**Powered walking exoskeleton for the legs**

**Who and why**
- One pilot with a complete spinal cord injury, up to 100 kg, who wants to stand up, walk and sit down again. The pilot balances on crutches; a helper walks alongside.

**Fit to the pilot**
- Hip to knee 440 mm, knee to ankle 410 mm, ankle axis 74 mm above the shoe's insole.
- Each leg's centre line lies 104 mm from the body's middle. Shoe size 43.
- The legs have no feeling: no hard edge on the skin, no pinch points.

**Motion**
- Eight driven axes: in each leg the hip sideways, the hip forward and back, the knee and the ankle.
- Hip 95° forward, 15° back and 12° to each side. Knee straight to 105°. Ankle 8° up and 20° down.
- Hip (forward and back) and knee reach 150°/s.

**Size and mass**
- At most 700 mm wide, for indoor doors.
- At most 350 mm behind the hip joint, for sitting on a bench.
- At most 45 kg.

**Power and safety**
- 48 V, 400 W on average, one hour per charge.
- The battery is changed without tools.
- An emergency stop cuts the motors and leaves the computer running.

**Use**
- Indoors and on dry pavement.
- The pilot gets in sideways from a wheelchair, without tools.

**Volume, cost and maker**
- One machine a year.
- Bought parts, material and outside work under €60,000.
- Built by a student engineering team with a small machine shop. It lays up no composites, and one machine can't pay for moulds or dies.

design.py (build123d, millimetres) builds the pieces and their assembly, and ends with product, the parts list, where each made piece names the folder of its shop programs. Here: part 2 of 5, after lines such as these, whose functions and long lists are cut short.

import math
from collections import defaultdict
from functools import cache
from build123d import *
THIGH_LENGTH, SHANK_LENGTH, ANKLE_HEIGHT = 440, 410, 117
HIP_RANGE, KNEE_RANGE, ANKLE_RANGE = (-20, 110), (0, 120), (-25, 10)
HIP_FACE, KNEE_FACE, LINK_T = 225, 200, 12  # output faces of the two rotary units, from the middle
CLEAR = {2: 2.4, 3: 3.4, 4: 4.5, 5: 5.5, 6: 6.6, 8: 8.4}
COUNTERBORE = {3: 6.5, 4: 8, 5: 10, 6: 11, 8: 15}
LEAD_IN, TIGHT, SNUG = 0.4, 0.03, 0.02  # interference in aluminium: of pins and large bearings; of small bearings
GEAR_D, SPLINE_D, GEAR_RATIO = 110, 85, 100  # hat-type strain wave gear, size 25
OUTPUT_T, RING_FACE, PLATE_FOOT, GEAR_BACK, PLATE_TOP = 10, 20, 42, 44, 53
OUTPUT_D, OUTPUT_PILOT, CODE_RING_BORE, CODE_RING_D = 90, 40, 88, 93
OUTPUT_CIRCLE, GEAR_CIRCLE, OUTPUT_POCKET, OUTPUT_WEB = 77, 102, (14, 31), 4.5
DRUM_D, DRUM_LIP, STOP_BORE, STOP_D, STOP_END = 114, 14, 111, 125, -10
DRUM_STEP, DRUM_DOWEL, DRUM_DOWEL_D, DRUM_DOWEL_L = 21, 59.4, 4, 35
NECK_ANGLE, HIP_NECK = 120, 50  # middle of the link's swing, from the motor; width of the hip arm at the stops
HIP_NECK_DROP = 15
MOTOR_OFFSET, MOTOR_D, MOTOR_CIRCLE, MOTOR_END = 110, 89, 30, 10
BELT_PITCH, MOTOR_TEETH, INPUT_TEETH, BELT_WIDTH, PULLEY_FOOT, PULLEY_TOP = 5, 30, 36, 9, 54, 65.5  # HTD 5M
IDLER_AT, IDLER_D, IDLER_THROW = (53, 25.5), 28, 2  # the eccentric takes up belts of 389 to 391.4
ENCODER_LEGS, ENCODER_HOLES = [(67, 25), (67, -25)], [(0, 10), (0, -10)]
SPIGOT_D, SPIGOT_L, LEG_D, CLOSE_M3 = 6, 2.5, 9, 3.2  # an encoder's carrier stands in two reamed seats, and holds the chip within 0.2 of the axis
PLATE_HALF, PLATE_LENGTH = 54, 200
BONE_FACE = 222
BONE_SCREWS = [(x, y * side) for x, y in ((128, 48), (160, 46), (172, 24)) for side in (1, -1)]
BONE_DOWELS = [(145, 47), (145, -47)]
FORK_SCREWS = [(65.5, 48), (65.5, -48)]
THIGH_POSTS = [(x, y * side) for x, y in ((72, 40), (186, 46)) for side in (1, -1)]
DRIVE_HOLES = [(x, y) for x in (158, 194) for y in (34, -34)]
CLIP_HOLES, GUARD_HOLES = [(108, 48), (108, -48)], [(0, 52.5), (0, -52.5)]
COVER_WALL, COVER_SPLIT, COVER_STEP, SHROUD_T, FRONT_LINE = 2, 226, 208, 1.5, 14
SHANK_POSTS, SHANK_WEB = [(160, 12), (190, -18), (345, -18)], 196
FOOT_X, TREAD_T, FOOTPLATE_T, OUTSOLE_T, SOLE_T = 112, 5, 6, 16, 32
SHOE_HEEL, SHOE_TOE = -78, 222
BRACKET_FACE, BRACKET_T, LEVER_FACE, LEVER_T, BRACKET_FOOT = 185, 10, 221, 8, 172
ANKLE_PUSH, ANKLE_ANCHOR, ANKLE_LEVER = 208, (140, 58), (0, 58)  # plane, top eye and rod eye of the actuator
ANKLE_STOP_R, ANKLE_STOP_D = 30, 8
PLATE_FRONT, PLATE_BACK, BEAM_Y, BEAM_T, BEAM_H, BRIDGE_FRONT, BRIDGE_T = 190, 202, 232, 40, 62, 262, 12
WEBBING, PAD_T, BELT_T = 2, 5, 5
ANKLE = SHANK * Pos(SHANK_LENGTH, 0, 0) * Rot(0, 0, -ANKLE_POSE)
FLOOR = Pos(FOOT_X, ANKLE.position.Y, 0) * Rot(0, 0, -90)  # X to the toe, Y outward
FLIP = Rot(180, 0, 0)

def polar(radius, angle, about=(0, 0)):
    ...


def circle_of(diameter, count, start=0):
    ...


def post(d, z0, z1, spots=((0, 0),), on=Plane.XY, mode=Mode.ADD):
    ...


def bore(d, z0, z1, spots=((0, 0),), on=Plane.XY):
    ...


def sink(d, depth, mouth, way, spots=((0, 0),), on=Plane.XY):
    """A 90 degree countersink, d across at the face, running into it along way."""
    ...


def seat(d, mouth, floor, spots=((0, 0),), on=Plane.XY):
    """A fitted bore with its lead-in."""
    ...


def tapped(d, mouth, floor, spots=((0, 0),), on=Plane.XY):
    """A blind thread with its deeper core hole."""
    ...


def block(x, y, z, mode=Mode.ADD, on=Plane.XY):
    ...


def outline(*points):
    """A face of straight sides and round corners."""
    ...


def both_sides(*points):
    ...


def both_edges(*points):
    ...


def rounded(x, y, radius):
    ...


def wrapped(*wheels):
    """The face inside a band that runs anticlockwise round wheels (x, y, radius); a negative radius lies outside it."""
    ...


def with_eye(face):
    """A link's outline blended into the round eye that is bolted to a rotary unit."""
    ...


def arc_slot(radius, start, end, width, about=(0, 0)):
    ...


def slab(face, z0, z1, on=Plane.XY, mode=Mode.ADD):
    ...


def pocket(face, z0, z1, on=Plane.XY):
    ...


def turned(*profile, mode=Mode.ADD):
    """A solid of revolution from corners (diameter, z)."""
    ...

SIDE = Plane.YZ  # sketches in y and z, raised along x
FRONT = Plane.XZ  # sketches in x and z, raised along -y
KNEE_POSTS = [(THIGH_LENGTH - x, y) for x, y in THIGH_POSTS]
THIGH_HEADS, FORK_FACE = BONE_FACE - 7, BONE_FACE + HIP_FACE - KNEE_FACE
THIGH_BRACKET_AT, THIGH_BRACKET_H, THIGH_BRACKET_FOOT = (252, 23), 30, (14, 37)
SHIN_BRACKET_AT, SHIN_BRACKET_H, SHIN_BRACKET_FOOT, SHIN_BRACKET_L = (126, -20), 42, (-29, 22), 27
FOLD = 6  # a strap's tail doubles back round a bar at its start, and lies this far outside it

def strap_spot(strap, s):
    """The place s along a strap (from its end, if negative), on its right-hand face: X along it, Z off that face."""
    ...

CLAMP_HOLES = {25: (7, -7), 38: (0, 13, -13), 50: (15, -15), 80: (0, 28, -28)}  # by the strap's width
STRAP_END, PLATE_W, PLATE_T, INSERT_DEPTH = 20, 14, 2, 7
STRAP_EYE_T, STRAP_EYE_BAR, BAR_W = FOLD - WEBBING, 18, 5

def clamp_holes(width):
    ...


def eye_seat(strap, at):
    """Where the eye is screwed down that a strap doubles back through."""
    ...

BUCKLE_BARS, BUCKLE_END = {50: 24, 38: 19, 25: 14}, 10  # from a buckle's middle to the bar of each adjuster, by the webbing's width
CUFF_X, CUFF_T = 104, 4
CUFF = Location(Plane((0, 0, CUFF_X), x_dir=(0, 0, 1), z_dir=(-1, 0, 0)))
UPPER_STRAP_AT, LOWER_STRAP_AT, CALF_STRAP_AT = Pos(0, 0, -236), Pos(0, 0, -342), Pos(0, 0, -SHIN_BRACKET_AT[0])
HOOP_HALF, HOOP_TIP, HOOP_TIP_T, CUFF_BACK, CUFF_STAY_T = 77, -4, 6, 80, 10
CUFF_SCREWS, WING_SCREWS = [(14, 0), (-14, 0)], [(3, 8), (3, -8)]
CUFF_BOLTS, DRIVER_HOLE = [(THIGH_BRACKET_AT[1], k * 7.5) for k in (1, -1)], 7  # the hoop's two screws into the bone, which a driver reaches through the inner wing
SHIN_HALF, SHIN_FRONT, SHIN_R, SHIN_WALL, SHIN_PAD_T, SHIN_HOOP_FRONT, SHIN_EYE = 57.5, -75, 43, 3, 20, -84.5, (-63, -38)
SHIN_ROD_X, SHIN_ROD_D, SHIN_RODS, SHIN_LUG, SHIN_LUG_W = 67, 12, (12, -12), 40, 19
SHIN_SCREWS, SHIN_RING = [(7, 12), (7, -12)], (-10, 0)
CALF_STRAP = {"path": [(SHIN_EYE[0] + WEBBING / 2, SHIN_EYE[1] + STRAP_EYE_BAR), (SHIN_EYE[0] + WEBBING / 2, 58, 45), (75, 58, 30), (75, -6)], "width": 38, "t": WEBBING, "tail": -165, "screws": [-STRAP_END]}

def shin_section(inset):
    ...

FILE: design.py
@cache
def make_shin_cuff():
    """It only shapes the pad, and lies in its hoop between two swells."""
    middle, face = -SHIN_BRACKET_AT[0], SHIN_BRACKET_FOOT[0]
    flush = shin_section(1).outer_wire()
    swell = both_sides((SHIN_HALF + 4, 0), (SHIN_HALF + 4, SHIN_HOOP_FRONT, SHIN_R + 6)).outer_wire()
    with BuildPart() as piece:
        slab(shin_section(0), -250, -20)
        for way in (1, -1):
            edge = middle + way * (SHIN_BRACKET_H / 2 + 0.2)
            add(Solid.make_loft([Pos(0, 0, edge) * swell, Pos(0, 0, edge + way * 24) * flush], ruled=True))
        pocket(shin_section(SHIN_WALL), -250, -20)
        slab(outline((-130, -42), (face - 1, -30, 14), (face - 1, -248, 24), (-130, -238)), -100, 100, SIDE, Mode.INTERSECT)
        slab(outline((80, -20), (80, -246), (10, -218, 60), (-36, -174, 30), (-80, -172), (-80, -20)), -20, 150, FRONT, Mode.INTERSECT)
        spots = [(x, middle + z) for x, z in SHIN_SCREWS]
        bore(CLEAR[4], -SHIN_FRONT - SHIN_WALL, -SHIN_FRONT, spots, FRONT)
        sink(9, (9 - CLEAR[4]) / 2, -SHIN_FRONT - SHIN_WALL, 1, spots, FRONT)
        bore(CLEAR[6], -SHIN_FRONT - SHIN_WALL, -SHIN_FRONT, [(SHIN_RING[0], middle + SHIN_RING[1])], FRONT)
        bore(CLEAR[4], -SHIN_HALF - 1, SHIN_WALL + 2 - SHIN_HALF, [(SHIN_EYE[1], middle + z) for z in CLAMP_HOLES[CALF_STRAP["width"]]], SIDE)  # room for the tips of the eye's screws
    return piece.part


@cache
def make_shin_cuff_hoop():
    """Its lug slides on the bracket's two rods, and its far end carries the calf strap's eye."""
    face, lug, half = SHIN_BRACKET_FOOT[0], SHIN_ROD_X + SHIN_LUG_W / 2, SHIN_BRACKET_H / 2
    with BuildPart() as piece:
        slab(outline((lug, face, 1), (lug, face - SHIN_LUG, 2), (54, face - SHIN_LUG, 6.5), (36, SHIN_HOOP_FRONT, 30), (-34, SHIN_HOOP_FRONT, 30), (SHIN_EYE[0], -50, 12), (SHIN_EYE[0], face, 1),
                     (-SHIN_HALF, face, 1), (-SHIN_HALF, SHIN_FRONT, SHIN_R), (SHIN_HALF, SHIN_FRONT, SHIN_R), (SHIN_HALF, face, 1)), -half, half)
        seat(SHIN_ROD_D, -face, -face + SHIN_LUG, [(SHIN_ROD_X, z) for z in SHIN_RODS], FRONT)
        bore(4, -SHIN_FRONT, -SHIN_HOOP_FRONT, SHIN_SCREWS, FRONT)
        bore(6, -SHIN_FRONT, -SHIN_HOOP_FRONT, [SHIN_RING], FRONT)
        bore(4, SHIN_EYE[0], 3 - SHIN_HALF, [(SHIN_EYE[1], z) for z in CLAMP_HOLES[CALF_STRAP["width"]]], SIDE)
    return piece.part


# ---------------------------------------------------------------- shoe

def shoe_line(heel, toe, heel_half, toe_half):
    length = toe - heel
    side = [(0.03, 0.5 * heel_half), (0.12, 0.9 * heel_half), (0.25, heel_half), (0.45, (heel_half + toe_half) / 2), (0.68, toe_half), (0.86, 0.84 * toe_half), (0.965, 0.46 * toe_half)]
    points = [(heel, 0), *[(heel + f * length, -half) for f, half in side], (toe, 0), *[(heel + f * length, half) for f, half in reversed(side)]]
    return Wire([Edge.make_spline([Vector(*p) for p in points], periodic=True, parameters=list(range(len(points) + 1)))])


SHOE_ROWS = [(0, -76, 219, 43, 53), (14, -76, 214, 43, 51), (26, -74, 186, 43, 47), (40, -71, 138, 42, 42), (58, -66, 104, 41, 38), (80, -60, 76, 40, 36), (104, -58, 60, 40, 37), (124, -58, 52, 41, 38)]
SOLE_LEAD = 10
SHOE_SCREWS, SOLE_NUT_D, SOLE_NUT_L = [(x, y) for x in (-35, 140) for y in (22, -22)], 10, 12  # bonded into the bought outsole from below, with all the midsole over them


@cache
def make_shoe_upper():
    body = lambda wall: Solid.make_loft([Pos(0, 0, z + (-1 if z == 0 else 1 if z == SHOE_ROWS[-1][0] else 0) * bool(wall)) *
                                         shoe_line(heel + wall, toe - wall * (3 if 20 < z < 60 else 1), a - wall, b - wall) for z, heel, toe, a, b in SHOE_ROWS])
    toe_cap = Solid.extrude(Pos(0, 0, 1) * outline((100, -70), (240, -70), (240, 70), (100, 70), (118, 35), (200, 35, 34), (200, -35, 34), (118, -35)), (0, 0, 60))
    collar_strap = Solid.extrude(FRONT.offset(-60) * outline((-20, 72), (90, 92), (90, 104), (-20, 90)), (0, -120, 0))
    with BuildPart() as piece:
        add(body(0))
        for overlay in (toe_cap, collar_strap):
            add(body(-0.8) & overlay)
        add(body(4), mode=Mode.SUBTRACT)
        pocket(outline((-90, 100), (-20, 104, 60), (20, 110, 30), (44, 128), (-90, 140)), -60, 60, FRONT)
        pocket(rounded((SOLE_LEAD - 7.5, SOLE_LEAD + 7.5), (-3, 5.5), 2), -60, -30, FRONT)  # cut in the outer side; the pressure sole's 10-way JST GH plug passes it
    return piece.part


@cache
def make_shoe_sole():
    with BuildPart() as piece:
        slab(Face(shoe_line(SHOE_HEEL, SHOE_TOE, 45, 55)), 0, OUTSOLE_T)
        fillet(piece.edges().group_by(Axis.Z)[0], 4)
        bore(SOLE_NUT_D + 0.1, 0, SOLE_NUT_L + 0.2, SHOE_SCREWS)
    return piece.part


@cache
def make_shoe_midsole():
    with BuildPart() as piece:
        slab(Face(shoe_line(SHOE_HEEL, SHOE_TOE, 45, 55)), OUTSOLE_T, SOLE_T)
        fillet(piece.edges().group_by(Axis.Z)[-1], 1.5)
    return piece.part


INSTEP_AT = Pos(92, 0, 110) * Location(Plane((0, 0, 0), x_dir=(0, 1, 0), z_dir=(math.cos(math.radians(36)), 0, -math.sin(math.radians(36)))))
ANCHOR_Y, ANCHOR_T, ANCHOR_X, ANCHOR_L, ANCHOR_H = -66, 12, 48, 80, 15
INSTEP_SIDE = BRACKET_FACE + BRACKET_T + WEBBING / 2 - FOOT_X
INSTEP_STRAP = {"path": [(INSTEP_SIDE, -64), (INSTEP_SIDE, -53, 14), (24, 5, 30), (-26, 5, 30), (ANCHOR_Y + 1, -46, 40), (ANCHOR_Y + 1, -82)], "width": 50, "t": WEBBING, "tail": 80}
INSTEP_EYE = eye_seat(INSTEP_STRAP, INSTEP_AT)
PANEL_AT = Pos(ANCHOR_X, ANCHOR_Y, TREAD_T + FOOTPLATE_T + ANCHOR_H / 2) * Location(FRONT)


@cache
def make_instep_panel():
    """The inner end of the instep strap is sewn to it."""
    with BuildPart() as piece:
        slab(outline((-88, -7, 3), (56, -7, 3), (30, 30, 20), (-14, 70, 14), (-42, 70, 20), (-84, 14, 30)), 0, WEBBING)
        bore(CLEAR[4], 0, WEBBING, [(x, 0) for x in CLAMP_HOLES[ANCHOR_L]])
    return piece.part


@cache
def make_shoe_lace():
    """A bunch of crossed laces, on the vamp and at the collar."""
    with BuildPart() as piece:
        for turn in (22, -22):
            with Locations(Rot(0, 0, turn) * Pos(0, 0, 1.2)):
                Box(7, 46, 2.4)
        with Locations(Pos(9, 0, 1.2)):
            Box(7, 42, 2.4)
    return piece.part


@cache
def make_pressure_sole():
    with BuildPart() as piece:
        slab(Face(shoe_line(SHOE_HEEL + 10, SHOE_TOE - 14, 36, 45)), 0, 1)
        post(18, 1, 1.4, [(x, y) for x in (-40, 30, 115, 165) for y in (16, -16)])
    return piece.part


@cache
def make_buckle(webbing, rivet=0):
    """At each end the webbing comes in from below, turns round a bar, and is nipped under the end of the frame."""
    bar, slot, top = BUCKLE_BARS[webbing], webbing / 2 + 0.2, FOLD + 2
    with BuildPart() as piece:
        slab(rounded((-bar - BUCKLE_END, bar + BUCKLE_END), (-webbing / 2 - 4, webbing / 2 + 4), 3), 0, top)
        bore(bar * 0.8, 0, top, [(0, side * (webbing / 2 + 5)) for side in (1, -1)])
        for side in (1, -1):
            block((side * (bar - 5), side * (bar + 4)), (-slot, slot), (0, top), Mode.SUBTRACT)
            block((side * bar, side * (bar + BUCKLE_END)), (-slot, slot), (0, FOLD), Mode.SUBTRACT)
        post(STRAP_EYE_T - 0.1, -slot, slot, [(side * bar, STRAP_EYE_T / 2) for side in (1, -1)], FRONT)
        if rivet:
            post(rivet, top, top + 0.8, [(bar - 11, 0)])
    return piece.part


# ---------------------------------------------------------------- standard parts

HEADS = {"ISO4762": {3: (5.5, 3), 4: (7, 4), 5: (8.5, 5), 6: (10, 6), 8: (13, 8)}, "ISO7380": {3: (5.7, 1.65), 4: (7.6, 2.2), 5: (9.5, 2.75)}}


@cache
def make_screw(standard, d, length):
    tip = [(d, 0.12 * d - length), (0.77 * d, -length), (0, -length)]
    with BuildPart() as piece:
        if standard == "ISO10642":
            top = 0
            turned((0, 0), (2.24 * d, 0), (d, -0.62 * d), *tip)
        else:
            across_head, top = HEADS[standard][d]
            crown = [(0.9 * across_head, top), (across_head, 0.9 * top)] if standard == "ISO4762" else [(0.41 * across_head, top), (0.91 * across_head, 0.4 * top), (across_head, 0.15 * top)]
            turned((0, top), *crown, (across_head, 0), (d, 0), *tip)
        pocket(outline(*circle_of(d * (0.92 if standard == "ISO4762" else 0.62), 6)), top - 0.4 * d, top)
    return piece.part


PIN_D, PIN_THREAD, PIN_THREAD_L = 8, 6, 11  # ISO 7379


@cache
def make_shoulder_screw(length):
    tip = -length - PIN_THREAD_L
    with BuildPart() as piece:
        turned((0, 5.5), (12, 5.5), (13, 5), (13, 0), (PIN_D - 0.02, 0), (PIN_D - 0.02, LEAD_IN - length), (PIN_D - 0.82, -length), (PIN_THREAD, -length), (PIN_THREAD, tip + 0.7), (4.6, tip), (0, tip))
        pocket(outline(*circle_of(4.6, 6)), 2.2, 5.5)
    return piece.part


@cache
def make_thumb_screw():
    with BuildPart() as piece:
        turned((0, 3.5), (15, 3.5), (16, 3), (16, 0), (4, 0), (4, -7.5), (3, -8), (0, -8))
    return piece.part


@cache
def make_lock_nut():
    with BuildPart() as piece:
        turned((15, 0), (21, 0), (25, 1.2), (25, 5), (15, 5))
        with PolarLocations(12.5, 4):
            Box(4, 4, 12, mode=Mode.SUBTRACT)
    return piece.part


@cache
def make_ring(inside, outside, height, foot=0):
    with BuildPart() as piece:
        post(outside, foot, foot + height)
        if inside:
            bore(inside, foot, foot + height)
    return piece.part


@cache
def make_nut(d, flats, height, collar=0):
    with BuildPart() as piece:
        slab(outline(*circle_of(flats / math.cos(math.radians(30)), 6)), 0, height)
        if collar:
            post(flats - 1, height, height + collar)
        bore(d, 0, height + collar)
    return piece.part


@cache
def make_dowel(d, length):
    with BuildPart() as piece:
        turned((0, 0), (0.8 * d, 0), (d, 0.1 * d), (d, length - 0.1 * d), (0.8 * d, length), (0, length))
    return piece.part


@cache
def make_o_ring(inside, cord):
    with BuildPart() as piece:
        Torus((inside + cord) / 2, cord / 2)
    return piece.part


BEARINGS = {"6902": (15, 19.2, 28, 7), "6801": (12, 14.9, 21, 5), "30203": (17, 26, 40, 13.25), "30202": (15, 24, 35, 11.75), "708": (8, 12.6, 22, 14)}
CUPS_AND_CONES = {"30202": (10, 11), "30203": (11, 12)}


def make_race(size, outer):
    inside, shoulder, outside, width = BEARINGS[size]
    cup, cone = CUPS_AND_CONES.get(size, (width, width))
    return make_ring(shoulder + 0.06, outside, cup, width - cup) if outer else make_ring(inside, shoulder, cone)


NILOS_T = 0.3


@cache
def make_nilos_ring(size):
    """A steel disc that is clamped on the cone's back; its lip runs on the cup."""
    (inside, _, outside, width), (cup, _) = BEARINGS[size], CUPS_AND_CONES[size]
    rim, lip = outside - 2, width - cup - 0.02
    with BuildPart() as piece:
        turned((inside + 0.05, -NILOS_T), (rim, -NILOS_T), (rim, lip), (rim - 2 * NILOS_T, lip), (rim - 2 * NILOS_T, 0), (inside + 0.05, 0))
    return piece.part


SEAL_D, SEAL_T = 35, 5


@cache
def make_shaft_seal():
    with BuildPart() as piece:
        turned((16.7, 1), (20, 0), (22, 3), (32, 3), (32, 0), (SEAL_D, 0), (SEAL_D, SEAL_T), (17.2, SEAL_T), (19, 3))
    return piece.part


def key_shape(length, width):
    """A slot with round ends, along Y; DIN 6885 A."""
    return wrapped((0, (width - length) / 2, width / 2), (0, (length - width) / 2, width / 2))


@cache
def make_key(length):
    with BuildPart() as piece:
        slab(key_shape(length, KEY_W), 0, KEY_W, SIDE)
    return piece.part


@cache
def make_standoff():
    with BuildPart() as piece:
        slab(outline(*circle_of(6.3, 6)), 0, STANDOFF)
        post(3, -6, 0)
        bore(3, 1, STANDOFF)
    return piece.part


@cache
def make_eye_bolt():
    with BuildPart() as piece:
        turned((0, 3), (16, 3), (20, 1), (20, 0), (6, 0), (6, -12), (0, -12))
        with Locations(Pos(0, 0, 12) * Rot(90, 0, 0)):
            Torus(9, 2.2)
    return piece.part


@cache
def make_lock_pin():
    """Two fingers fit behind its flange."""
    with BuildPart() as piece:
        turned((0, 20), (8, 20), (8, 18), (26, 18, 1.5), (26, 15, 1), (12, 13), (12, 2), (15, 2), (15, 0), (9.95, 0), (9.95, 2 - BEAM_H), (8, -BEAM_H), (0, -BEAM_H))
    return piece.part


# ---------------------------------------------------------------- rotary unit: hip flexion and knee

GEAR_HOLES, OUTPUT_HOLES = circle_of(GEAR_CIRCLE, 12, 15), circle_of(OUTPUT_CIRCLE, 16)
OUTPUT_KEEPERS, LINK_HOLES = OUTPUT_HOLES[2::4], [spot for k, spot in enumerate(OUTPUT_HOLES) if k % 4 != 2]
MOTOR_HOLES = [polar(MOTOR_CIRCLE / 2, angle, (MOTOR_OFFSET, 0)) for angle in (45, 135, 225, 315)]
IDLER_HOLES = [(IDLER_AT[0] + IDLER_THROW, side * IDLER_AT[1]) for side in (1, -1)]
HEAD_SINK, SHAFT_END, KEY_W, KEY_L, KEY_SINK = 4.5, 61, 4, 8, 2.5
KEYWAY_SHAPE, DOWEL_SLOT = key_shape(KEY_L, KEY_W - 0.03), key_shape(8, 6.02)  # the keyway is P9
KEYS = [(14, 18), (12, 56)]  # shaft diameter, height
SWING = (HIP_RANGE[1] - HIP_RANGE[0]) / 2
READ_HEAD_AT, READ_HEAD_FOOT, READ_HEAD_LEAD = (-GEAR_CIRCLE / 2, 0), 3, 8
DRUM_BUSH, MOTOR_BUSH, ENCODER_BUSH, BUSH_L = 10.5, 7.5, 5.5, 7  # the read head's plug passes the drum's hole; all grommets are slit
BELT_MIDDLE = (PULLEY_FOOT + PULLEY_TOP) / 2


@cache
def make_flexspline():
    """The hat-shaped flexspline with the outer ring of the crossed-roller bearing."""
    with BuildPart() as piece:
        turned((GEAR_D, RING_FACE), (GEAR_D, GEAR_BACK), (91.5, GEAR_BACK), (91.5, GEAR_BACK - 1.2), (87.5, GEAR_BACK - 1.2), (87.5, GEAR_BACK), (61, GEAR_BACK), (61, 11), (62.4, 11),
               (62.4, 41.5), (88.1, 41.5), (88.1, 34), (94.1, 31), (88.1, 28), (88.1, RING_FACE))
        bore(CLEAR[4], RING_FACE, GEAR_BACK, GEAR_HOLES)
    return piece.part


@cache
def make_circular_spline():
    """The circular spline with the inner ring of the crossed-roller bearing."""
    with BuildPart() as piece:
        turned((62.6, OUTPUT_T), (65.5, OUTPUT_T), (65.5, OUTPUT_T + 1.2), (69.5, OUTPUT_T + 1.2), (69.5, OUTPUT_T), (SPLINE_D, OUTPUT_T), (SPLINE_D, 20.5), (88, 20.5), (88, 28), (94, 31),
               (88, 34), (88, 40.5), (66, 40.5), (66, 21), (62.6, 21))
        bore(4, OUTPUT_T, OUTPUT_T + 11, OUTPUT_HOLES)
    return piece.part


def keyway(d, z0, z1):
    block((0, d / 2 - KEY_SINK + KEY_W + 0.2), (-KEY_W / 2, KEY_W / 2), (z0, z1), Mode.SUBTRACT)


@cache
def make_wave_generator():
    with BuildPart() as piece:
        turned((14, 11.5), (60.9, 11.5), (60.9, 21), (46, 21), (46, 18), (26, 18), (26, 26), (14, 26))
        keyway(14, 11, 27)
    return piece.part


@cache
def make_bearing_housing():
    """It is screwed to the tips of the bone's fork too, so that the fork takes the leg's side moment past the motor both ways."""
    with BuildPart() as piece:
        waist, corner = (40, PLATE_HALF + 60, -60), (PLATE_LENGTH - 6, PLATE_HALF - 6, 6)
        slab(wrapped((0, 0, DRUM_D / 2), *[(x, -y, r) for x, y, r in (waist, corner)], corner, waist), PLATE_FOOT, PLATE_TOP)
        seat(GEAR_D, PLATE_FOOT, GEAR_BACK)
        seat(28 - SNUG, GEAR_BACK, GEAR_BACK + 7)
        bore(24, GEAR_BACK, PLATE_TOP)
        bore(MOTOR_D + 1, PLATE_FOOT, GEAR_BACK, [(MOTOR_OFFSET, 0)])
        seat(18, GEAR_BACK, PLATE_TOP, [(MOTOR_OFFSET, 0)])
        for angle in (0, 90, 180, 270):
            pocket(arc_slot(32, angle - 22, angle + 22, 16, (MOTOR_OFFSET, 0)), PLATE_FOOT, PLATE_TOP)  # cooling windows
            pocket(arc_slot(31, angle + 25, angle + 65, 18), PLATE_TOP - 5, PLATE_TOP)
        pocket(both_edges((MOTOR_OFFSET + 30, 8), (150, 8, 4), (150, 28, 6), (164, 28, 6), (164, 15, 4), (180, 15, 4), (180, 28, 6), (PLATE_LENGTH + 10, 28)), PLATE_FOOT, PLATE_TOP)  # the motor's lead leaves here
        bore(4, PLATE_FOOT, PLATE_TOP, GEAR_HOLES + IDLER_HOLES)
        bore(3, PLATE_FOOT, PLATE_TOP, ENCODER_LEGS + DRIVE_HOLES + CLIP_HOLES + GUARD_HOLES)
        seat(SPIGOT_D, PLATE_FOOT, PLATE_FOOT + SPIGOT_L + 1, ENCODER_LEGS)
        seat(DRUM_DOWEL_D - SNUG, PLATE_FOOT, PLATE_TOP, [(DRUM_DOWEL, 0)])
        bore(CLEAR[4], PLATE_FOOT, PLATE_TOP, MOTOR_HOLES + THIGH_POSTS)
        bore(COUNTERBORE[4], PLATE_TOP - HEAD_SINK, PLATE_TOP, MOTOR_HOLES)
        bore(CLEAR[5], PLATE_FOOT, PLATE_TOP, BONE_SCREWS + FORK_SCREWS)
        bore(COUNTERBORE[5] - 0.5, PLATE_TOP - 5.5, PLATE_TOP, BONE_SCREWS)
        seat(6, PLATE_FOOT, PLATE_TOP, BONE_DOWELS[:1])
        pocket(Pos(*BONE_DOWELS[1]) * DOWEL_SLOT, PLATE_FOOT, PLATE_TOP)  # the second dowel only clocks it
    return piece.part


def neck(reach, half_swing):
    """A link where it passes the stops, along X; its edges lie flat on them at both ends of its swing."""
    flare = SWING - half_swing
    root = polar(HIP_NECK / 2, 90 + flare)
    return root, polar(reach, flare, root)


@cache
def make_flexspline_housing():
    """The drum round the gear. What is left of its rim stops the link both ways. It seats only with the bearing housing's dowel in one of its two holes, for a link on
    this or that side of the motor; in the wrong one the rim stands in the link's way."""
    root = polar(HIP_NECK / 2, SWING + 90)
    with BuildPart() as piece:
        turned((GEAR_D + 2 * LEAD_IN, PLATE_FOOT - 0.5), (GEAR_D, PLATE_FOOT - 0.5 - LEAD_IN), (GEAR_D, RING_FACE), (CODE_RING_D, RING_FACE), (CODE_RING_D, DRUM_LIP), (STOP_BORE, DRUM_LIP),
               (STOP_BORE, STOP_END), (STOP_D, STOP_END), (STOP_D, DRUM_STEP), (DRUM_D, DRUM_STEP), (DRUM_D, PLATE_FOOT - 0.5))
        pocket(both_edges(root, polar(80, SWING, root), (80, 80)), STOP_END, DRUM_LIP)
        pocket(both_edges((0, 0), polar(80, SWING + 52), (-80, 80)), STOP_END, 0)
        bore(CLEAR[4], DRUM_LIP, RING_FACE, GEAR_HOLES)
        bore(3, DRUM_LIP, RING_FACE, [READ_HEAD_AT])
        bore(DRUM_DOWEL_D + 0.2, PLATE_TOP - DRUM_DOWEL_L - 1, DRUM_STEP, [polar(DRUM_DOWEL, side * NECK_ANGLE) for side in (1, -1)])
        bore(DRUM_BUSH, -STOP_D / 2 - 1, -STOP_BORE / 2 + 1, [(0, READ_HEAD_LEAD)], SIDE)
    return piece.part


STOP_GUARD_BORE, STOP_GUARD_TOP, STOP_GUARD_EAR, STOP_GUARD_SCREW, HIP_NECK_TURN = STOP_D + 2, 5.5, 2.5, 68, 90 - HIP_NECK_DROP
KNEE_FLARE = SWING - (KNEE_RANGE[1] - KNEE_RANGE[0]) / 2  # the edges of the shank's neck lean out by this angle
neck_edges = lambda turn, flare: [Rot(0, 0, turn + side * flare) * Location(Plane((STOP_GUARD_SCREW, side * HIP_NECK / 2, -LINK_T / 2), x_dir=(1, 0, 0), z_dir=(0, side, 0))) for side in (1, -1)]
NECK_EDGES, KNEE_NECK_EDGES = neck_edges(HIP_NECK_TURN, 0), neck_edges(0, KNEE_FLARE)


@cache
def make_stop_guard(flare=0):
    """A ring on the hip arm or shank that turns round the drum's rim, and keeps fingers out of the stops. X lies along the link's neck, whose edges lean out by flare."""
    half, outside, turns = HIP_NECK / 2, STOP_GUARD_BORE + 2 * SHROUD_T, sorted({flare, -flare})
    with BuildPart() as piece:
        post(outside, -LINK_T, STOP_GUARD_TOP)
        for turn in turns:
            block((50, STOP_GUARD_SCREW + 4.5), (-half - STOP_GUARD_EAR, half + STOP_GUARD_EAR), (-LINK_T, 0), on=Plane(Rot(0, 0, turn)))
        bore(STOP_GUARD_BORE, -LINK_T, STOP_GUARD_TOP)
        for turn in turns:
            block((0, 80), (-half, half), (-LINK_T, 0.3), Mode.SUBTRACT, Plane(Rot(0, 0, turn)))
            bore(CLEAR[3], -half - STOP_GUARD_EAR, half + STOP_GUARD_EAR, [(STOP_GUARD_SCREW, -LINK_T / 2)], Plane(Rot(0, 0, turn) * Location(FRONT)))
    return piece.part


@cache
def make_output():
    """The pilot bearing floats in its H7 seat; the bearing at the pulley locates the shaft."""
    with BuildPart() as piece:
        turned((0, -3), (OUTPUT_PILOT - 1, -3), (OUTPUT_PILOT - 0.02, -2.5), (OUTPUT_PILOT - 0.02, 0), (CODE_RING_BORE - 1, 0), (CODE_RING_BORE - 0.03, 0.5), (CODE_RING_BORE - 0.03, 8), (OUTPUT_D, 8), (OUTPUT_D, 13),
               (SPLINE_D + 2 * LEAD_IN, 13), (SPLINE_D, 13 - LEAD_IN), (SPLINE_D, OUTPUT_T), (21 + 2 * LEAD_IN, OUTPUT_T), (21, OUTPUT_T - LEAD_IN), (21, 4.5), (17, 4.5), (17, 2), (0, 2))
        bore(CLEAR[4], 0, OUTPUT_T, OUTPUT_HOLES)
        bore(COUNTERBORE[4], 0, HEAD_SINK, OUTPUT_KEEPERS)
        pocket(Face(Wire.make_circle(OUTPUT_POCKET[1]), [Wire.make_circle(OUTPUT_POCKET[0])]), OUTPUT_WEB, OUTPUT_T)
    return piece.part


def shaft_profile(*steps):
    """Corners of a stepped shaft from (diameter, from, to), with a lead-in wherever it steps up from an end."""
    points = [(0, steps[0][1])]
    for k, (d, z0, z1) in enumerate(steps):
        points += [(d - 2 * LEAD_IN, z0), (d, z0 + LEAD_IN)] if k == 0 or steps[k - 1][0] < d - 1.5 else [(d, z0)]
        points += [(d, z1 - LEAD_IN), (d - 2 * LEAD_IN, z1)] if k == len(steps) - 1 or steps[k + 1][0] < d - 1.5 else [(d, z1)]
    return points + [(0, steps[-1][2])]


@cache
def make_input_shaft():
    """Both bearing seats are k5; the wave generator is pressed on."""
    with BuildPart() as piece:
        turned(*shaft_profile((12, 5, OUTPUT_T), (14 + TIGHT, OUTPUT_T, 26), (18.5, 26, GEAR_BACK), (15, GEAR_BACK, GEAR_BACK + 6.8), (11.98, GEAR_BACK + 6.8, SHAFT_END)))
        tapped(4, SHAFT_END, SHAFT_END - 9)
        for d, z in KEYS:
            pocket(Pos(0, z) * KEYWAY_SHAPE, d / 2 - KEY_SINK, d, SIDE)
    return piece.part


def pulley_d(teeth):
    return teeth * BELT_PITCH / math.pi - 1.14


def pulley_body(teeth, flanges):
    top = PULLEY_TOP - 1
    post(pulley_d(teeth), PULLEY_FOOT, top)
    bore(3.2, PULLEY_FOOT, top, circle_of(pulley_d(teeth) - 1.1, teeth))
    for z in (PULLEY_FOOT, top)[:flanges]:
        post(pulley_d(teeth) + 5, z, z + 1)
    bore(18, SHAFT_END + 0.3, PULLEY_TOP)


@cache
def make_input_pulley():
    """It has no outer flange: the belt is laid into the motor's pulley, which guides it, and slid over this one with its 4.8 of slack."""
    with BuildPart() as piece:
        pulley_body(INPUT_TEETH, 1)
        post(18.5, GEAR_BACK + 7, PULLEY_FOOT)
        bore(12, GEAR_BACK, PULLEY_TOP)
        keyway(12, GEAR_BACK, PULLEY_TOP)
        bore(10, PULLEY_FOOT, PULLEY_TOP, circle_of(35, 6, 30))
    return piece.part


@cache
def make_motor_pulley():
    with BuildPart() as piece:
        pulley_body(MOTOR_TEETH, 2)
        bore(10, PULLEY_FOOT, PULLEY_TOP)
        block((4, 5.5), (-4, 4), (PULLEY_FOOT, SHAFT_END + 0.3))
    return piece.part


@cache
def make_belt():
    """Drawn without its teeth, square to Y"""
    back = 1.75
    band = lambda out: wrapped((0, 0, pulley_d(INPUT_TEETH) / 2 + out), (MOTOR_OFFSET, 0, pulley_d(MOTOR_TEETH) / 2 + out), (*IDLER_AT, out - back - IDLER_D / 2))
    with BuildPart() as piece:
        slab(band(back), -BELT_WIDTH / 2, BELT_WIDTH / 2, FRONT)
        pocket(band(0), -BELT_WIDTH / 2, BELT_WIDTH / 2, FRONT)
    return piece.part


TENSIONER_H = 11


@cache
def make_tensioner():
    """An eccentric: turned about its screw with a pin in the small hole, it presses the idler bearing on the belt. The seat is k5."""
    with BuildPart() as piece:
        turned(*shaft_profile((17, 0, BELT_MIDDLE - 4 - PLATE_TOP), (12, BELT_MIDDLE - 4 - PLATE_TOP, TENSIONER_H)))
        bore(CLEAR[4], 0, TENSIONER_H, [(IDLER_THROW, 0)])
        bore(2.5, 0, TENSIONER_H, [(-3.5, 0)])
    return piece.part


@cache
def make_motor_stator():
    with BuildPart() as piece:
        turned((12.06, 14), (40, 14), (40, 16), (80.5, 16), (80.5, 34), (40, 34), (40, 39), (84, 39), (84, GEAR_BACK), (18, GEAR_BACK), (18, GEAR_BACK + 2), (12.06, GEAR_BACK + 2))
        with Locations((0, 0, 25)), PolarLocations(35, 18, 10):
            Box(12, 2.5, 18, mode=Mode.SUBTRACT)
        bore(4, GEAR_BACK - 8, GEAR_BACK, circle_of(MOTOR_CIRCLE, 4, 45))
    return piece.part


@cache
def make_motor_rotor():
    with BuildPart() as piece:
        turned((0, MOTOR_END), (MOTOR_D - 4, MOTOR_END), (MOTOR_D, MOTOR_END + 2), (MOTOR_D, 38), (81.5, 38), (81.5, 13), (16, 13), (16, 13.9), (12, 13.9), (12, PULLEY_FOOT), (9.98, PULLEY_FOOT), (9.98, SHAFT_END), (0, SHAFT_END))
        block((3.98, 6), (-5, 5), (PULLEY_FOOT, SHAFT_END), Mode.SUBTRACT)
        bore(18, MOTOR_END, 13, circle_of(52, 6))
        bore(4, SHAFT_END - 9, SHAFT_END)
        bore(STEM_D, MOTOR_END, MOTOR_END + STEM_L + 0.5)
    return piece.part


ENCODER_T, CARRIER_T, MAGNET_D, MAGNET_T, AIR_GAP = 4, 3, 6, 2.5, 1
HOLDER_D, HOLDER_T, STEM_D, STEM_L = 10, 4, 3, 4
CARRIER_FACE, LEG_HEAD = MOTOR_END - HOLDER_T - AIR_GAP - ENCODER_T, 28

@cache
def make_motor_magnet_holder():
    """Its stem is bonded in the centre hole of a motor's shaft or a ball screw, so that the magnet runs true and stands clear of the steel."""
    stem, pocket_d = STEM_D - 0.04, MAGNET_D + 0.1
    with BuildPart() as piece:
        turned((0, -HOLDER_T - STEM_L), (stem - 2 * LEAD_IN, -HOLDER_T - STEM_L), (stem, LEAD_IN - HOLDER_T - STEM_L), (stem, -HOLDER_T), (MAGNET_D + 2, -HOLDER_T), (MAGNET_D + 2, 0), (pocket_d, 0), (pocket_d, -MAGNET_T), (0, -MAGNET_T))
    return piece.part


def carrier_legs(spots, foot, face):
    """Legs from an encoder's carrier, whose spigots go into the seats in that face."""
    way = math.copysign(1, face - foot)
    post(LEG_D, foot, face, spots)
    post(SPIGOT_D - 0.03, face, face + way * SPIGOT_L, spots)
    bore(CLEAR[3], foot - way * CARRIER_T, face + way * SPIGOT_L, spots)


@cache
def make_encoder():
    with BuildPart() as piece:
        slab(rounded((-8, 8), (-13.5, 13.5), 5), 0, ENCODER_T)
        bore(3, 0, ENCODER_T, ENCODER_HOLES)
    return piece.part


@cache
def make_motor_encoder_bridge():
    """Two arms, which leave the way free for the stop guard."""
    (x, y), foot, (_, reach) = ENCODER_LEGS[0], CARRIER_FACE - CARRIER_T, ENCODER_HOLES[0]
    with BuildPart() as piece:
        slab(rounded((MOTOR_OFFSET - 7, MOTOR_OFFSET + 5), (-reach, reach), 0), foot, CARRIER_FACE)
        for side in (1, -1):
            slab(wrapped((x, side * y, 5), (MOTOR_OFFSET, side * reach, 5)), foot, CARRIER_FACE)
        fillet([e for e in piece.edges().filter_by(Axis.Z) if abs(e.center().X - MOTOR_OFFSET + 7) < 0.01], 6.5)
        carrier_legs(ENCODER_LEGS, CARRIER_FACE, PLATE_FOOT)
        bore(COUNTERBORE[3], foot, LEG_HEAD, ENCODER_LEGS)
        bore(CLOSE_M3, foot, CARRIER_FACE, [(MOTOR_OFFSET + u, v) for u, v in ENCODER_HOLES])
    return piece.part


@cache
def make_read_head():
    with BuildPart() as piece:
        block((-STOP_BORE / 2 + 0.8, -CODE_RING_D / 2 - 0.2), (-8, 8), (READ_HEAD_FOOT, DRUM_LIP))
        bore(CLEAR[3], READ_HEAD_FOOT, DRUM_LIP, [READ_HEAD_AT])
    return piece.part


# ---------------------------------------------------------------- linear unit: hip abduction and ankle. Z runs up from the top eye

EYE_REACH, EYE_SHANK, BALL_W = 22, 33, 12
CAP_TOP, CAN_TOP, STATOR_FOOT, THRUST_TOP, CAN_FOOT, TUBE_FOOT = -29, -34, -96, -98, -114, -210
CAN_D, CAN_BORE, TUBE_D, TUBE_BORE, ROD_D, ROD_L, SCREW_LEAD = 46, 34, 29, 25, 22, 72, 2
CAN_HOLES, CAP_CABLES = circle_of(40, 4, 45), [(12, 0), (-10.5, 0)]
SCREW_TOP = CAN_TOP - 2 - ENCODER_T - AIR_GAP - HOLDER_T
THRUST_FOOT, ROTOR_TOP, SCREW_TIP = THRUST_TOP - 14, -52.5, -199
NIP = 0.3  # the tube's flange stands this far off the housing, so that its screws clamp the thrust bearings' outer rings
WAIST_D, COLLAR_L, ROD_FLATS, ROD_FLATS_L = 38, 10, 19, 7
GUIDE_KEY_L, GUIDE_KEY_AT, GUIDE_SLOT = 16, (10, 11), (-189, -130)  # a key in the ball nut runs in a slot of the tube, and takes the screw's torque


@cache
def make_rod_end():
    with BuildPart() as piece:
        post(24, -4.5, 4.5, on=FRONT)
        post(8, -EYE_SHANK, -9)
        Sphere(8.03, mode=Mode.SUBTRACT)
    return piece.part


@cache
def make_rod_end_ball():
    with BuildPart() as piece:
        Sphere(8)
        block((-9, 9), (-BALL_W / 2, BALL_W / 2), (-9, 9), Mode.INTERSECT)
        bore(8.02, -9, 9, on=FRONT)
    return piece.part


@cache
def make_actuator_cap():
    with BuildPart() as piece:
        turned((8, -EYE_REACH), (13, -EYE_REACH), (14, -EYE_REACH - 0.5), (14, CAP_TOP), (CAN_D - 1, CAP_TOP), (CAN_D, CAP_TOP - 0.5), (CAN_D, CAN_TOP), (CAN_BORE - 0.03, CAN_TOP),
               (CAN_BORE - 0.03, CAN_TOP - 1.6), (CAN_BORE - 0.83, CAN_TOP - 2), (8, CAN_TOP - 2))
        bore(CLEAR[3], CAN_TOP - 2, CAP_TOP, CAN_HOLES + ENCODER_HOLES)
        for d, (x, y) in zip((MOTOR_BUSH, ENCODER_BUSH), CAP_CABLES):
            bore(d, CAN_TOP - 2, CAP_TOP, [(x, y)])
            block((x, math.copysign(CAN_D, x)), (1.15 - d / 2, d / 2 - 1.15), (CAN_TOP - 2, CAP_TOP), Mode.SUBTRACT)  # the lead is laid in from the side, with its plug on
    return piece.part


@cache
def make_actuator_housing():
    foot = CAN_FOOT + NIP
    with BuildPart() as piece:
        turned((CAN_BORE + 2 * LEAD_IN, CAN_TOP), (CAN_D, CAN_TOP), (CAN_D, CAN_TOP - COLLAR_L), (WAIST_D, CAN_TOP - COLLAR_L), (WAIST_D, CAN_FOOT + COLLAR_L), (CAN_D, CAN_FOOT + COLLAR_L), (CAN_D, foot),
               (22 + 2 * LEAD_IN, foot), (22, foot + LEAD_IN), (22, THRUST_TOP), (18, THRUST_TOP), (18, STATOR_FOOT), (CAN_BORE, STATOR_FOOT), (CAN_BORE, CAN_TOP - LEAD_IN))
        tapped(3, CAN_TOP, CAN_TOP - 7, CAN_HOLES)
        tapped(3, foot, foot + 7, CAN_HOLES)
    return piece.part


@cache
def make_actuator_tube():
    with BuildPart() as piece:
        turned((17, THRUST_FOOT), (21.17, THRUST_FOOT), (21.97, THRUST_FOOT - LEAD_IN), (21.97, CAN_FOOT), (CAN_D, CAN_FOOT), (CAN_D, CAN_FOOT - 5), (TUBE_D, CAN_FOOT - 5), (TUBE_D, TUBE_FOOT + 0.5),
               (TUBE_D - 1, TUBE_FOOT), (TUBE_BORE + 2 * LEAD_IN, TUBE_FOOT), (TUBE_BORE, TUBE_FOOT + LEAD_IN), (TUBE_BORE, CAN_FOOT - 4), (17, CAN_FOOT - 4))
        bore(CLEAR[3], CAN_FOOT - 5, CAN_FOOT, CAN_HOLES)
        pocket(Pos(0, sum(GUIDE_SLOT) / 2) * key_shape(GUIDE_SLOT[1] - GUIDE_SLOT[0], KEY_W + 0.06), 0, TUBE_D, SIDE)
    return piece.part


@cache
def make_push_rod():
    with BuildPart() as piece:
        turned((8, 0), (ROD_D - 2, 0), (ROD_D - 0.05, 1), (ROD_D - 0.05, ROD_L), (18, ROD_L), (18, ROD_L - 10), (17, ROD_L - 10), (17, 12), (8, 12))
        for side in (1, -1):
            block((-ROD_D, ROD_D), (side * ROD_FLATS / 2, side * ROD_D), (0, ROD_FLATS_L), Mode.SUBTRACT)
    return piece.part


@cache
def make_ball_screw():
    with BuildPart() as piece:
        turned(*shaft_profile((12, SCREW_TIP, THRUST_FOOT), (8, THRUST_FOOT, ROTOR_TOP - 1), (6, ROTOR_TOP - 1, SCREW_TOP)))
        pocket(outline(*circle_of(5.8, 6)), SCREW_TIP, SCREW_TIP + 6)  # a 5 mm key, passed through the push rod, holds it against the rotor nut
        bore(STEM_D, SCREW_TOP - STEM_L - 0.5, SCREW_TOP)
    return piece.part


@cache
def make_ball_nut():
    with BuildPart() as piece:
        turned((12.06, -8), (18, -8), (18, 0), (24, 0), (24, 22), (12.06, 22))
        for side in (1, -1):
            block((-12, 12), (side * 11, side * 12), (0, 10), Mode.SUBTRACT)
        pocket(Pos(0, GUIDE_KEY_AT[1]) * key_shape(GUIDE_KEY_L, KEY_W - 0.03), GUIDE_KEY_AT[0], 12, SIDE)
    return piece.part


@cache
def make_screw_rotor():
    with BuildPart() as piece:
        turned((8.03, THRUST_TOP), (12, THRUST_TOP), (12, STATOR_FOOT + 3), (19, STATOR_FOOT + 3), (19, STATOR_FOOT + 39), (12, STATOR_FOOT + 39), (12, ROTOR_TOP), (8.03, ROTOR_TOP))
    return piece.part


PIVOT_FEET, PIVOT_RISE = [(-36, 8), (-36, -8)], 14


@cache
def make_magnet_holder():
    """Keeps the encoder's magnet clear of the steel axle, which would short its field: 57 mT are left at 2 mm."""
    with BuildPart() as piece:
        turned((0, -HOLDER_T), (HOLDER_D - 0.05 - 2 * LEAD_IN, -HOLDER_T), (HOLDER_D - 0.05, LEAD_IN - HOLDER_T), (HOLDER_D - 0.05, 0), (MAGNET_D + 0.1, 0), (MAGNET_D + 0.1, -MAGNET_T), (0, -MAGNET_T))
    return piece.part


CLIP_W, CLIP_T, CLIP_GAP, CLIP_DROP, GUARD_TOP = 8, 2, 7.5, 23, PULLEY_TOP + 1


@cache
def make_cable_clip():
    """Hooks over a bearing housing's edge, and keeps the cables beside the bone, away from belt and motor."""
    edge = PLATE_HALF - CLIP_HOLES[0][1]
    leg = edge + CLIP_GAP
    with BuildPart() as piece:
        slab(outline((-4, 0), (leg, 0, 1), (leg, CLIP_T - CLIP_DROP, 1), (edge + 2, CLIP_T - CLIP_DROP), (edge + 2, -CLIP_DROP), (leg + CLIP_T, -CLIP_DROP, 3), (leg + CLIP_T, CLIP_T, 3), (-4, CLIP_T)), -CLIP_W / 2, CLIP_W / 2, SIDE)
        bore(CLEAR[3], 0, CLIP_T)
    return piece.part


@cache
def make_pulley_guard():
    """A hood over the input pulley and its belt. The cable loop that rolls about the joint lies round it, and is led through one of its two eyes."""
    inside, reach, (_, ear) = 33, 34, GUARD_HOLES[0]
    fence = lambda r, end: outline((end, -r), (end, r), (-r, r, r), (-r, -r, r))
    with BuildPart() as piece:
        slab(fence(inside + SHROUD_T, reach), PLATE_TOP, GUARD_TOP)
        slab(key_shape(2 * ear + 7, 7), GUARD_TOP - 1.2, GUARD_TOP)
        post(7, PLATE_TOP, GUARD_TOP, GUARD_HOLES)
        pocket(fence(inside, reach + 1), PLATE_TOP, GUARD_TOP - 1.2)
        bore(CLEAR[3], PLATE_TOP, GUARD_TOP, GUARD_HOLES)
    return piece.part


@cache
def make_pivot_encoder_bracket():
    (x, y), (_, reach), top = PIVOT_FEET[0], ENCODER_HOLES[0], PIVOT_RISE + CARRIER_T
    with BuildPart() as piece:
        slab(wrapped((x, -y, 5), (0, -reach, 5), (0, reach, 5), (x, y, 5)), PIVOT_RISE, top)
        pocket(rounded((x + 6, -7), (-y, y), 4), PIVOT_RISE, top)
        carrier_legs(PIVOT_FEET, PIVOT_RISE, 0)
        bore(CLOSE_M3, PIVOT_RISE, top, ENCODER_HOLES)
    return piece.part


# ---------------------------------------------------------------- bones

STANDOFF, BOARD_T, BOARD_R, BOARD_HOLE = 6, 1.6, 3, 3.2
NODE_SIZE, NODE_HOLES = (62, 38), [(x, y) for x in (27, -27) for y in (15, -15)]
NODE_PORTS, NODE_BUS = [(4, 14), (4, -14), (26, 0)], (-26, 0)  # two encoders and the pressure sole
THIGH_NODE = Pos(187, 0, BONE_FACE + 20) * Rot(0, 0, 90) * FLIP
SHANK_NODE = Pos(240, -5, SHANK_WEB)
BONE_STEP = 212
from_knee = lambda spots: [(THIGH_LENGTH - x, y) for x, y in spots]
spots_of = lambda place, spots: [tuple((place * Pos(*spot)).position)[:2] for spot in spots]
THIGH_BRACKET_SCREWS = [(THIGH_BRACKET_AT[0] + z, y) for y, z in CUFF_BOLTS]
SHIN_BRACKET_SCREWS = [(SHIN_BRACKET_AT[0], y) for y in (SHIN_BRACKET_AT[1], 3)]


@cache
def make_thigh_bone():
    hip_seat, knee_seat = HIP_FACE + PLATE_FOOT, KNEE_FACE + PLATE_FOOT
    half = [(THIGH_LENGTH / 2, PLATE_HALF), (57, PLATE_HALF, 5.5), (62, 41, 6), (68, 32.5, 4), (MOTOR_OFFSET, 32.5)]
    with BuildPart() as piece:
        slab(both_edges(*[(THIGH_LENGTH - x, *rest) for x, *rest in half[:0:-1]], *half[1:]), BONE_FACE, hip_seat)
        bore(MOTOR_D + 3, BONE_FACE, hip_seat, [(MOTOR_OFFSET, 0), (THIGH_LENGTH - MOTOR_OFFSET, 0)])
        block((BONE_STEP, THIGH_LENGTH), (-60, 60), (knee_seat, hip_seat), Mode.SUBTRACT)
        block((50, 163), (-60, 60), (BONE_FACE, FORK_FACE), Mode.SUBTRACT)
        pocket(rounded((150, 211), (-38, 38), 6), BONE_FACE, BONE_FACE + 20)  # sensor node
        pocket(both_edges((140, 15), (181, 15, 6), (181, 38, 6), (230, 38)), hip_seat - 17, hip_seat)  # cable ways
        pocket(both_edges((198, 15, 6), (214, 15), (214, 38, 6), (237, 38, 6), (237, 14, 6), (300, 14)), BONE_FACE, hip_seat)
        tapped(5, hip_seat, hip_seat - 12.5, BONE_SCREWS)
        bore(5, FORK_FACE, hip_seat, FORK_SCREWS)
        bore(5, BONE_FACE, knee_seat, from_knee(BONE_SCREWS + FORK_SCREWS) + [(x, y * side) for x, y in THIGH_BRACKET_SCREWS for side in (1, -1)])
        seat(6 - TIGHT, hip_seat, hip_seat - 12, BONE_DOWELS)
        seat(6 - TIGHT, knee_seat, knee_seat - 12, from_knee(BONE_DOWELS))
        bore(CLEAR[4], BONE_FACE, hip_seat, THIGH_POSTS + KNEE_POSTS)
        tapped(3, BONE_FACE + 20, BONE_FACE + 27, spots_of(THIGH_NODE, NODE_HOLES))
    return piece.part


def link_eye(face, turn=0):
    """Where a link is bolted to a rotary unit's output."""
    holes = spots_of(Rot(0, 0, turn), LINK_HOLES)
    seat(OUTPUT_PILOT, face, face - LINK_T)
    bore(CLEAR[4], face - LINK_T, face, holes)
    bore(COUNTERBORE[4], face - LINK_T, face - LINK_T + HEAD_SINK, holes)


ANKLE_BOSS, CUP_DEPTH, CUP_SHOULDER, NILOS_SEAT = (SHANK_WEB, SHANK_WEB + 24), 10.75, 30, 33.5
PIN_L, CLEVIS_EAR, CLEVIS_SEAT, EYE_ROOM = 25, 8, 6, 13.5  # an actuator's pin is fitted in both cheeks


def pin_holes(cheek, spot, on=Plane.XY, way=1, thread=13):
    """The holes for a shoulder screw that goes through an ear and an eye's ball into the cheek at that height; way: from the cheek to the ear."""
    seat(PIN_D, cheek + way * (BALL_W + CLEVIS_EAR), cheek - way * CLEVIS_SEAT, [spot], on)
    tapped(PIN_THREAD, cheek - way * CLEVIS_SEAT, cheek - way * (CLEVIS_SEAT + thread), [spot], on)


SHANK_EDGES = (-36, 26)


@cache
def make_shank_bone():
    inner, (front, rear), (s, y) = KNEE_FACE - LINK_T, SHANK_EDGES, ANKLE_ANCHOR
    root, tip = neck(74, (KNEE_RANGE[1] - KNEE_RANGE[0]) / 2)
    foot, cheek = SHANK_LENGTH, ANKLE_PUSH - BALL_W / 2
    feet = [(foot + u, v) for u, v in PIVOT_FEET]
    eye = [polar(24, math.degrees(math.atan2(y, -55) - math.copysign(math.acos(24 / math.hypot(55, y)), y)), (foot, 0)) for y in SHANK_EDGES]
    with BuildPart() as piece:
        slab(with_eye(outline((root[0], -root[1]), (tip[0], -tip[1], 10), (100, front, 20), (foot - 55, front, 30), *eye, (foot - 55, rear), (s + 22, rear, 8), (s + 13, y + 14, 13), (s - 13, y + 14, 13),
                     (100, rear + 5, 20), (*tip, 10), root)), inner, KNEE_FACE)
        slab(outline((86, front + 5, 4), (100, front, 20), (foot - 55, front, 30), *eye, (foot - 55, rear), (s + 11, rear, 7.5), (s + 11, rear + 8), (s - 11, rear + 8), (s - 11, rear, 7.5), (86, rear, 4)), KNEE_FACE, 212)
        slab(outline((foot - 44, -22, 5), (foot, -24), (foot, 24), (foot - 44, 22, 5)), *ANKLE_BOSS)
        post(48, *ANKLE_BOSS, [(foot, 0)])
        slab(outline((s - 11, rear - 1), (s + 11, rear - 1), (s + 11, y + 11, 11), (s - 11, y + 11, 11)), KNEE_FACE, cheek + BALL_W + CLEVIS_EAR)
        block((s - 12, s + 12), (y - EYE_ROOM, y + 12), (cheek, cheek + BALL_W), Mode.SUBTRACT)
        pocket(rounded((94, foot - 52), (front + 6, rear - 6), 7), SHANK_WEB, 212)
        block((foot - 49, foot + 30), (-50, 50), (inner, SHANK_WEB), Mode.SUBTRACT)
        for x, y in (((172, 202), (-8, rear - 8)), ((222, 258), (front + 8, rear - 8)), ((276, 334), (front + 8, rear - 8))):
            pocket(rounded(x, y, 8), inner, SHANK_WEB)
        link_eye(KNEE_FACE)
        for side in KNEE_NECK_EDGES:
            tapped(3, 0, -5, on=Plane(Pos(0, 0, KNEE_FACE) * side))
        seat(35 - TIGHT, ANKLE_BOSS[0], ANKLE_BOSS[0] + CUP_DEPTH, [(foot, 0)])
        seat(35 - TIGHT, ANKLE_BOSS[1], ANKLE_BOSS[1] - CUP_DEPTH, [(foot, 0)])
        bore(CUP_SHOULDER, *ANKLE_BOSS, [(foot, 0)])
        seat(ANKLE_STOP_D - TIGHT, *ANKLE_BOSS, [(foot - ANKLE_STOP_R, 0)])
        tapped(3, ANKLE_BOSS[1], ANKLE_BOSS[1] - 9, feet)
        seat(SPIGOT_D, ANKLE_BOSS[1], ANKLE_BOSS[1] - SPIGOT_L - 1, feet)
        pin_holes(cheek, ANKLE_ANCHOR)
        bore(CLEAR[6], inner, SHANK_WEB, SHIN_BRACKET_SCREWS)
        bore(3, inner, SHANK_WEB, spots_of(SHANK_NODE, NODE_HOLES))
        bore(CLEAR[4], inner, SHANK_WEB, SHANK_POSTS)
    return piece.part


@cache
def make_thigh_cuff_bracket():
    """A hoop from the bone round the back of the thigh to the cuff's inner wing. In the cuff's axes."""
    bone, (front, rear), back, tip = BONE_FACE - CUFF_X, THIGH_BRACKET_FOOT, CUFF_BACK + CUFF_STAY_T, HOOP_HALF + HOOP_TIP_T
    with BuildPart() as piece:
        slab(outline((bone, front), (bone, rear), (86.5, rear, 6.5), (86.5, back, 45), (-tip, back, 61), (-tip, HOOP_TIP, 2), (-HOOP_HALF, HOOP_TIP, 1), (-HOOP_HALF, CUFF_BACK, 54), (HOOP_HALF, CUFF_BACK, 39),
                     (HOOP_HALF, HOOP_TIP, 1), (tip, HOOP_TIP, 2), (tip, front, 6.5)), -THIGH_BRACKET_H / 2, THIGH_BRACKET_H / 2)
        bore(CLEAR[5], HOOP_HALF, bone, CUFF_BOLTS, SIDE)
        bore(DRIVER_HOLE, -tip, -HOOP_HALF + 1, CUFF_BOLTS, SIDE)
        bore(CLEAR[4], -tip, tip, WING_SCREWS, SIDE)
        bore(CLEAR[4], -back, -CUFF_BACK, CUFF_SCREWS, FRONT)
    return piece.part


SHIN_BRACKET_T, SHIN_FLANGE_T = 2 * (SHIN_BRACKET_AT[1] - SHIN_BRACKET_FOOT[0]), 8


@cache
def make_shin_cuff_bracket():
    """An upright for the cuff's two rods, on a foot that also takes the calf strap."""
    (s, y), half = SHIN_BRACKET_AT, SHIN_BRACKET_H / 2
    strap = (CUFF * CALF_STRAP_AT * strap_spot(CALF_STRAP, -STRAP_END)).position.Y
    with BuildPart() as piece:
        slab(rounded((-half, half), [edge - y for edge in SHIN_BRACKET_FOOT], 2), -SHIN_FLANGE_T, 0)
        slab(rounded((-half, half), (-SHIN_BRACKET_T / 2, SHIN_BRACKET_T / 2), 2), -SHIN_BRACKET_L, 0)
        seat(SHIN_ROD_D, -SHIN_BRACKET_T / 2, SHIN_BRACKET_T / 2, [(k, CUFF_X + SHIN_ROD_X - KNEE_FACE + LINK_T) for k in SHIN_RODS], FRONT)
        tapped(6, 0, -11, [(0, v - y) for _, v in SHIN_BRACKET_SCREWS])
        bore(4, -SHIN_FLANGE_T, 0, [(k, strap - y) for k in CLAMP_HOLES[CALF_STRAP["width"]]])
    return piece.part


SHIN_ROD_L = SHIN_BRACKET_T + SHIN_LUG - 0.8


@cache
def make_shin_cuff_rod():
    """Two are pressed into the bracket. The shin cuff's hoop slides on them, and a ring screw in the upper one draws it against the bracket."""
    with BuildPart() as piece:
        turned((0, -2.5), (14, -2.5), (15, -2), (15, 0), (SHIN_ROD_D + TIGHT, 0), (SHIN_ROD_D + TIGHT, SHIN_BRACKET_T - 1), (SHIN_ROD_D - 0.1, SHIN_BRACKET_T), (SHIN_ROD_D - 0.1, SHIN_ROD_L - 2),
               (SHIN_ROD_D - 3, SHIN_ROD_L), (0, SHIN_ROD_L))
        tapped(6, SHIN_ROD_L, SHIN_ROD_L - 14)
    return piece.part


# ---------------------------------------------------------------- ankle and foot

FOOT_TOP = ANKLE_HEIGHT - TREAD_T - FOOTPLATE_T  # the footplate's upper face, down from the ankle
FLANGE_SCREWS, WALL_SCREWS = [(y, BRACKET_FOOT + 6.5) for y in (4, -50, -110)], [(y, BRACKET_FACE + BRACKET_T / 2) for y in (-22, -82)]
PERFORATIONS = [(x, y) for x in (36, 48, 60, 72) for y in (-6, -20)] + [(84, 2), (84, -10), (70, -70), (88, -98)]
ANCHOR_SCREWS = [(ANCHOR_X + k * 14, ANCHOR_Y + ANCHOR_T / 2) for k in (1, -1)]
FOOT_SCREWS = [(-y, z - FOOT_X) for y, z in FLANGE_SCREWS + WALL_SCREWS]
FOOT_OUTLINE = [(-82, -46, 38), (-82, 48, 34), (-16, 86, 8), (160, 86, 14), (226, 30, 52), (226, -30, 52), (170, ANCHOR_Y, 70), (10, ANCHOR_Y, 40)]


@cache
def make_ankle_bracket():
    outer, (x, y) = BRACKET_FACE + BRACKET_T, ANKLE_LEVER
    with BuildPart() as piece:
        slab(outline((FOOT_TOP, 16), (26, 16, 12), (x + 13, y + 13, 12), (x - 13, y + 13, 12), (-20, 34, 16), (-40, 22, 9), (-40, -14, 9), (-4, -27, 20), (52, -42, 50), (FOOT_TOP - 6, -158, 3), (FOOT_TOP, -158)), BRACKET_FACE, outer)
        slab(rounded((FOOT_TOP - 12, FOOT_TOP + 8), (-122, 16), 4), BRACKET_FOOT, BRACKET_FACE)
        block((FOOT_TOP, FOOT_TOP + 9), (-130, 20), (BRACKET_FOOT, outer), Mode.SUBTRACT)
        pocket(arc_slot(ANKLE_STOP_R, 180 + ANKLE_RANGE[0], 180 + ANKLE_RANGE[1], ANKLE_STOP_D + 0.2), BRACKET_FACE, outer)
        bore(NILOS_SEAT, outer - NILOS_T, outer)
        seat(15, outer - NILOS_T, BRACKET_FACE)
        seat(PIN_D, outer, outer - 7, [ANKLE_LEVER])
        bore(CLEAR[PIN_THREAD], BRACKET_FACE, outer, [ANKLE_LEVER])
        bore(5.5, BRACKET_FACE, outer, PERFORATIONS)
        bore(4, BRACKET_FACE, outer, spots_of(ANKLE.inverse() * FLOOR * INSTEP_EYE, clamp_holes(INSTEP_STRAP["width"])))
        bore(6, FOOT_TOP - 12, FOOT_TOP, FLANGE_SCREWS, SIDE)
        tapped(6, FOOT_TOP, FOOT_TOP - 12, WALL_SCREWS, SIDE)
    return piece.part


AXLE_TIP, AXLE_HEAD, AXLE_HEAD_T, AXLE_FLATS, AXLE_RELIEF, AXLE_WASHER = BRACKET_FACE - 7.5, LEVER_FACE + LEVER_T, 4, 18, 1.5, 2


@cache
def make_ankle_lever():
    reach = math.hypot(*ANKLE_LEVER)
    with BuildPart() as piece:
        slab(wrapped((0, 0, 19), (reach, 0, 12)), 0, LEVER_T)
        bore(NILOS_SEAT, 0, NILOS_T)
        seat(15, NILOS_T, LEVER_T)
        pocket(rounded((-13, 13), (-AXLE_FLATS / 2 - 0.03, AXLE_FLATS / 2 + 0.03), 5), LEVER_T - AXLE_HEAD_T, LEVER_T)
        seat(PIN_D, 0, LEVER_T, [(reach, 0)])
        bore(12, 0, LEVER_T, [(reach * 0.55, 0)])
    return piece.part


@cache
def make_ankle_axle():
    """Fitted right through the bracket. The flats of its head lie in the lever, which holds it while the nut is tightened to 40 N m."""
    neck, under = BRACKET_FACE - AXLE_RELIEF, AXLE_HEAD - AXLE_HEAD_T
    with BuildPart() as piece:
        turned((0, AXLE_TIP), (13.4, AXLE_TIP), (14.98, AXLE_TIP + 0.8), (14.98, neck), (13.4, neck), (13.4, BRACKET_FACE), (14.98, BRACKET_FACE), (14.98, under), (22, under), (22, AXLE_HEAD), (0, AXLE_HEAD))
        for side in (1, -1):
            block((-11, 11), (side * AXLE_FLATS / 2, side * 12), (under, AXLE_HEAD), Mode.SUBTRACT)
        bore(HOLDER_D, AXLE_HEAD - HOLDER_T, AXLE_HEAD)
    return piece.part


CONE_GAP = LEVER_FACE - BRACKET_FACE - BRACKET_T - 2 * CUPS_AND_CONES["30202"][1]
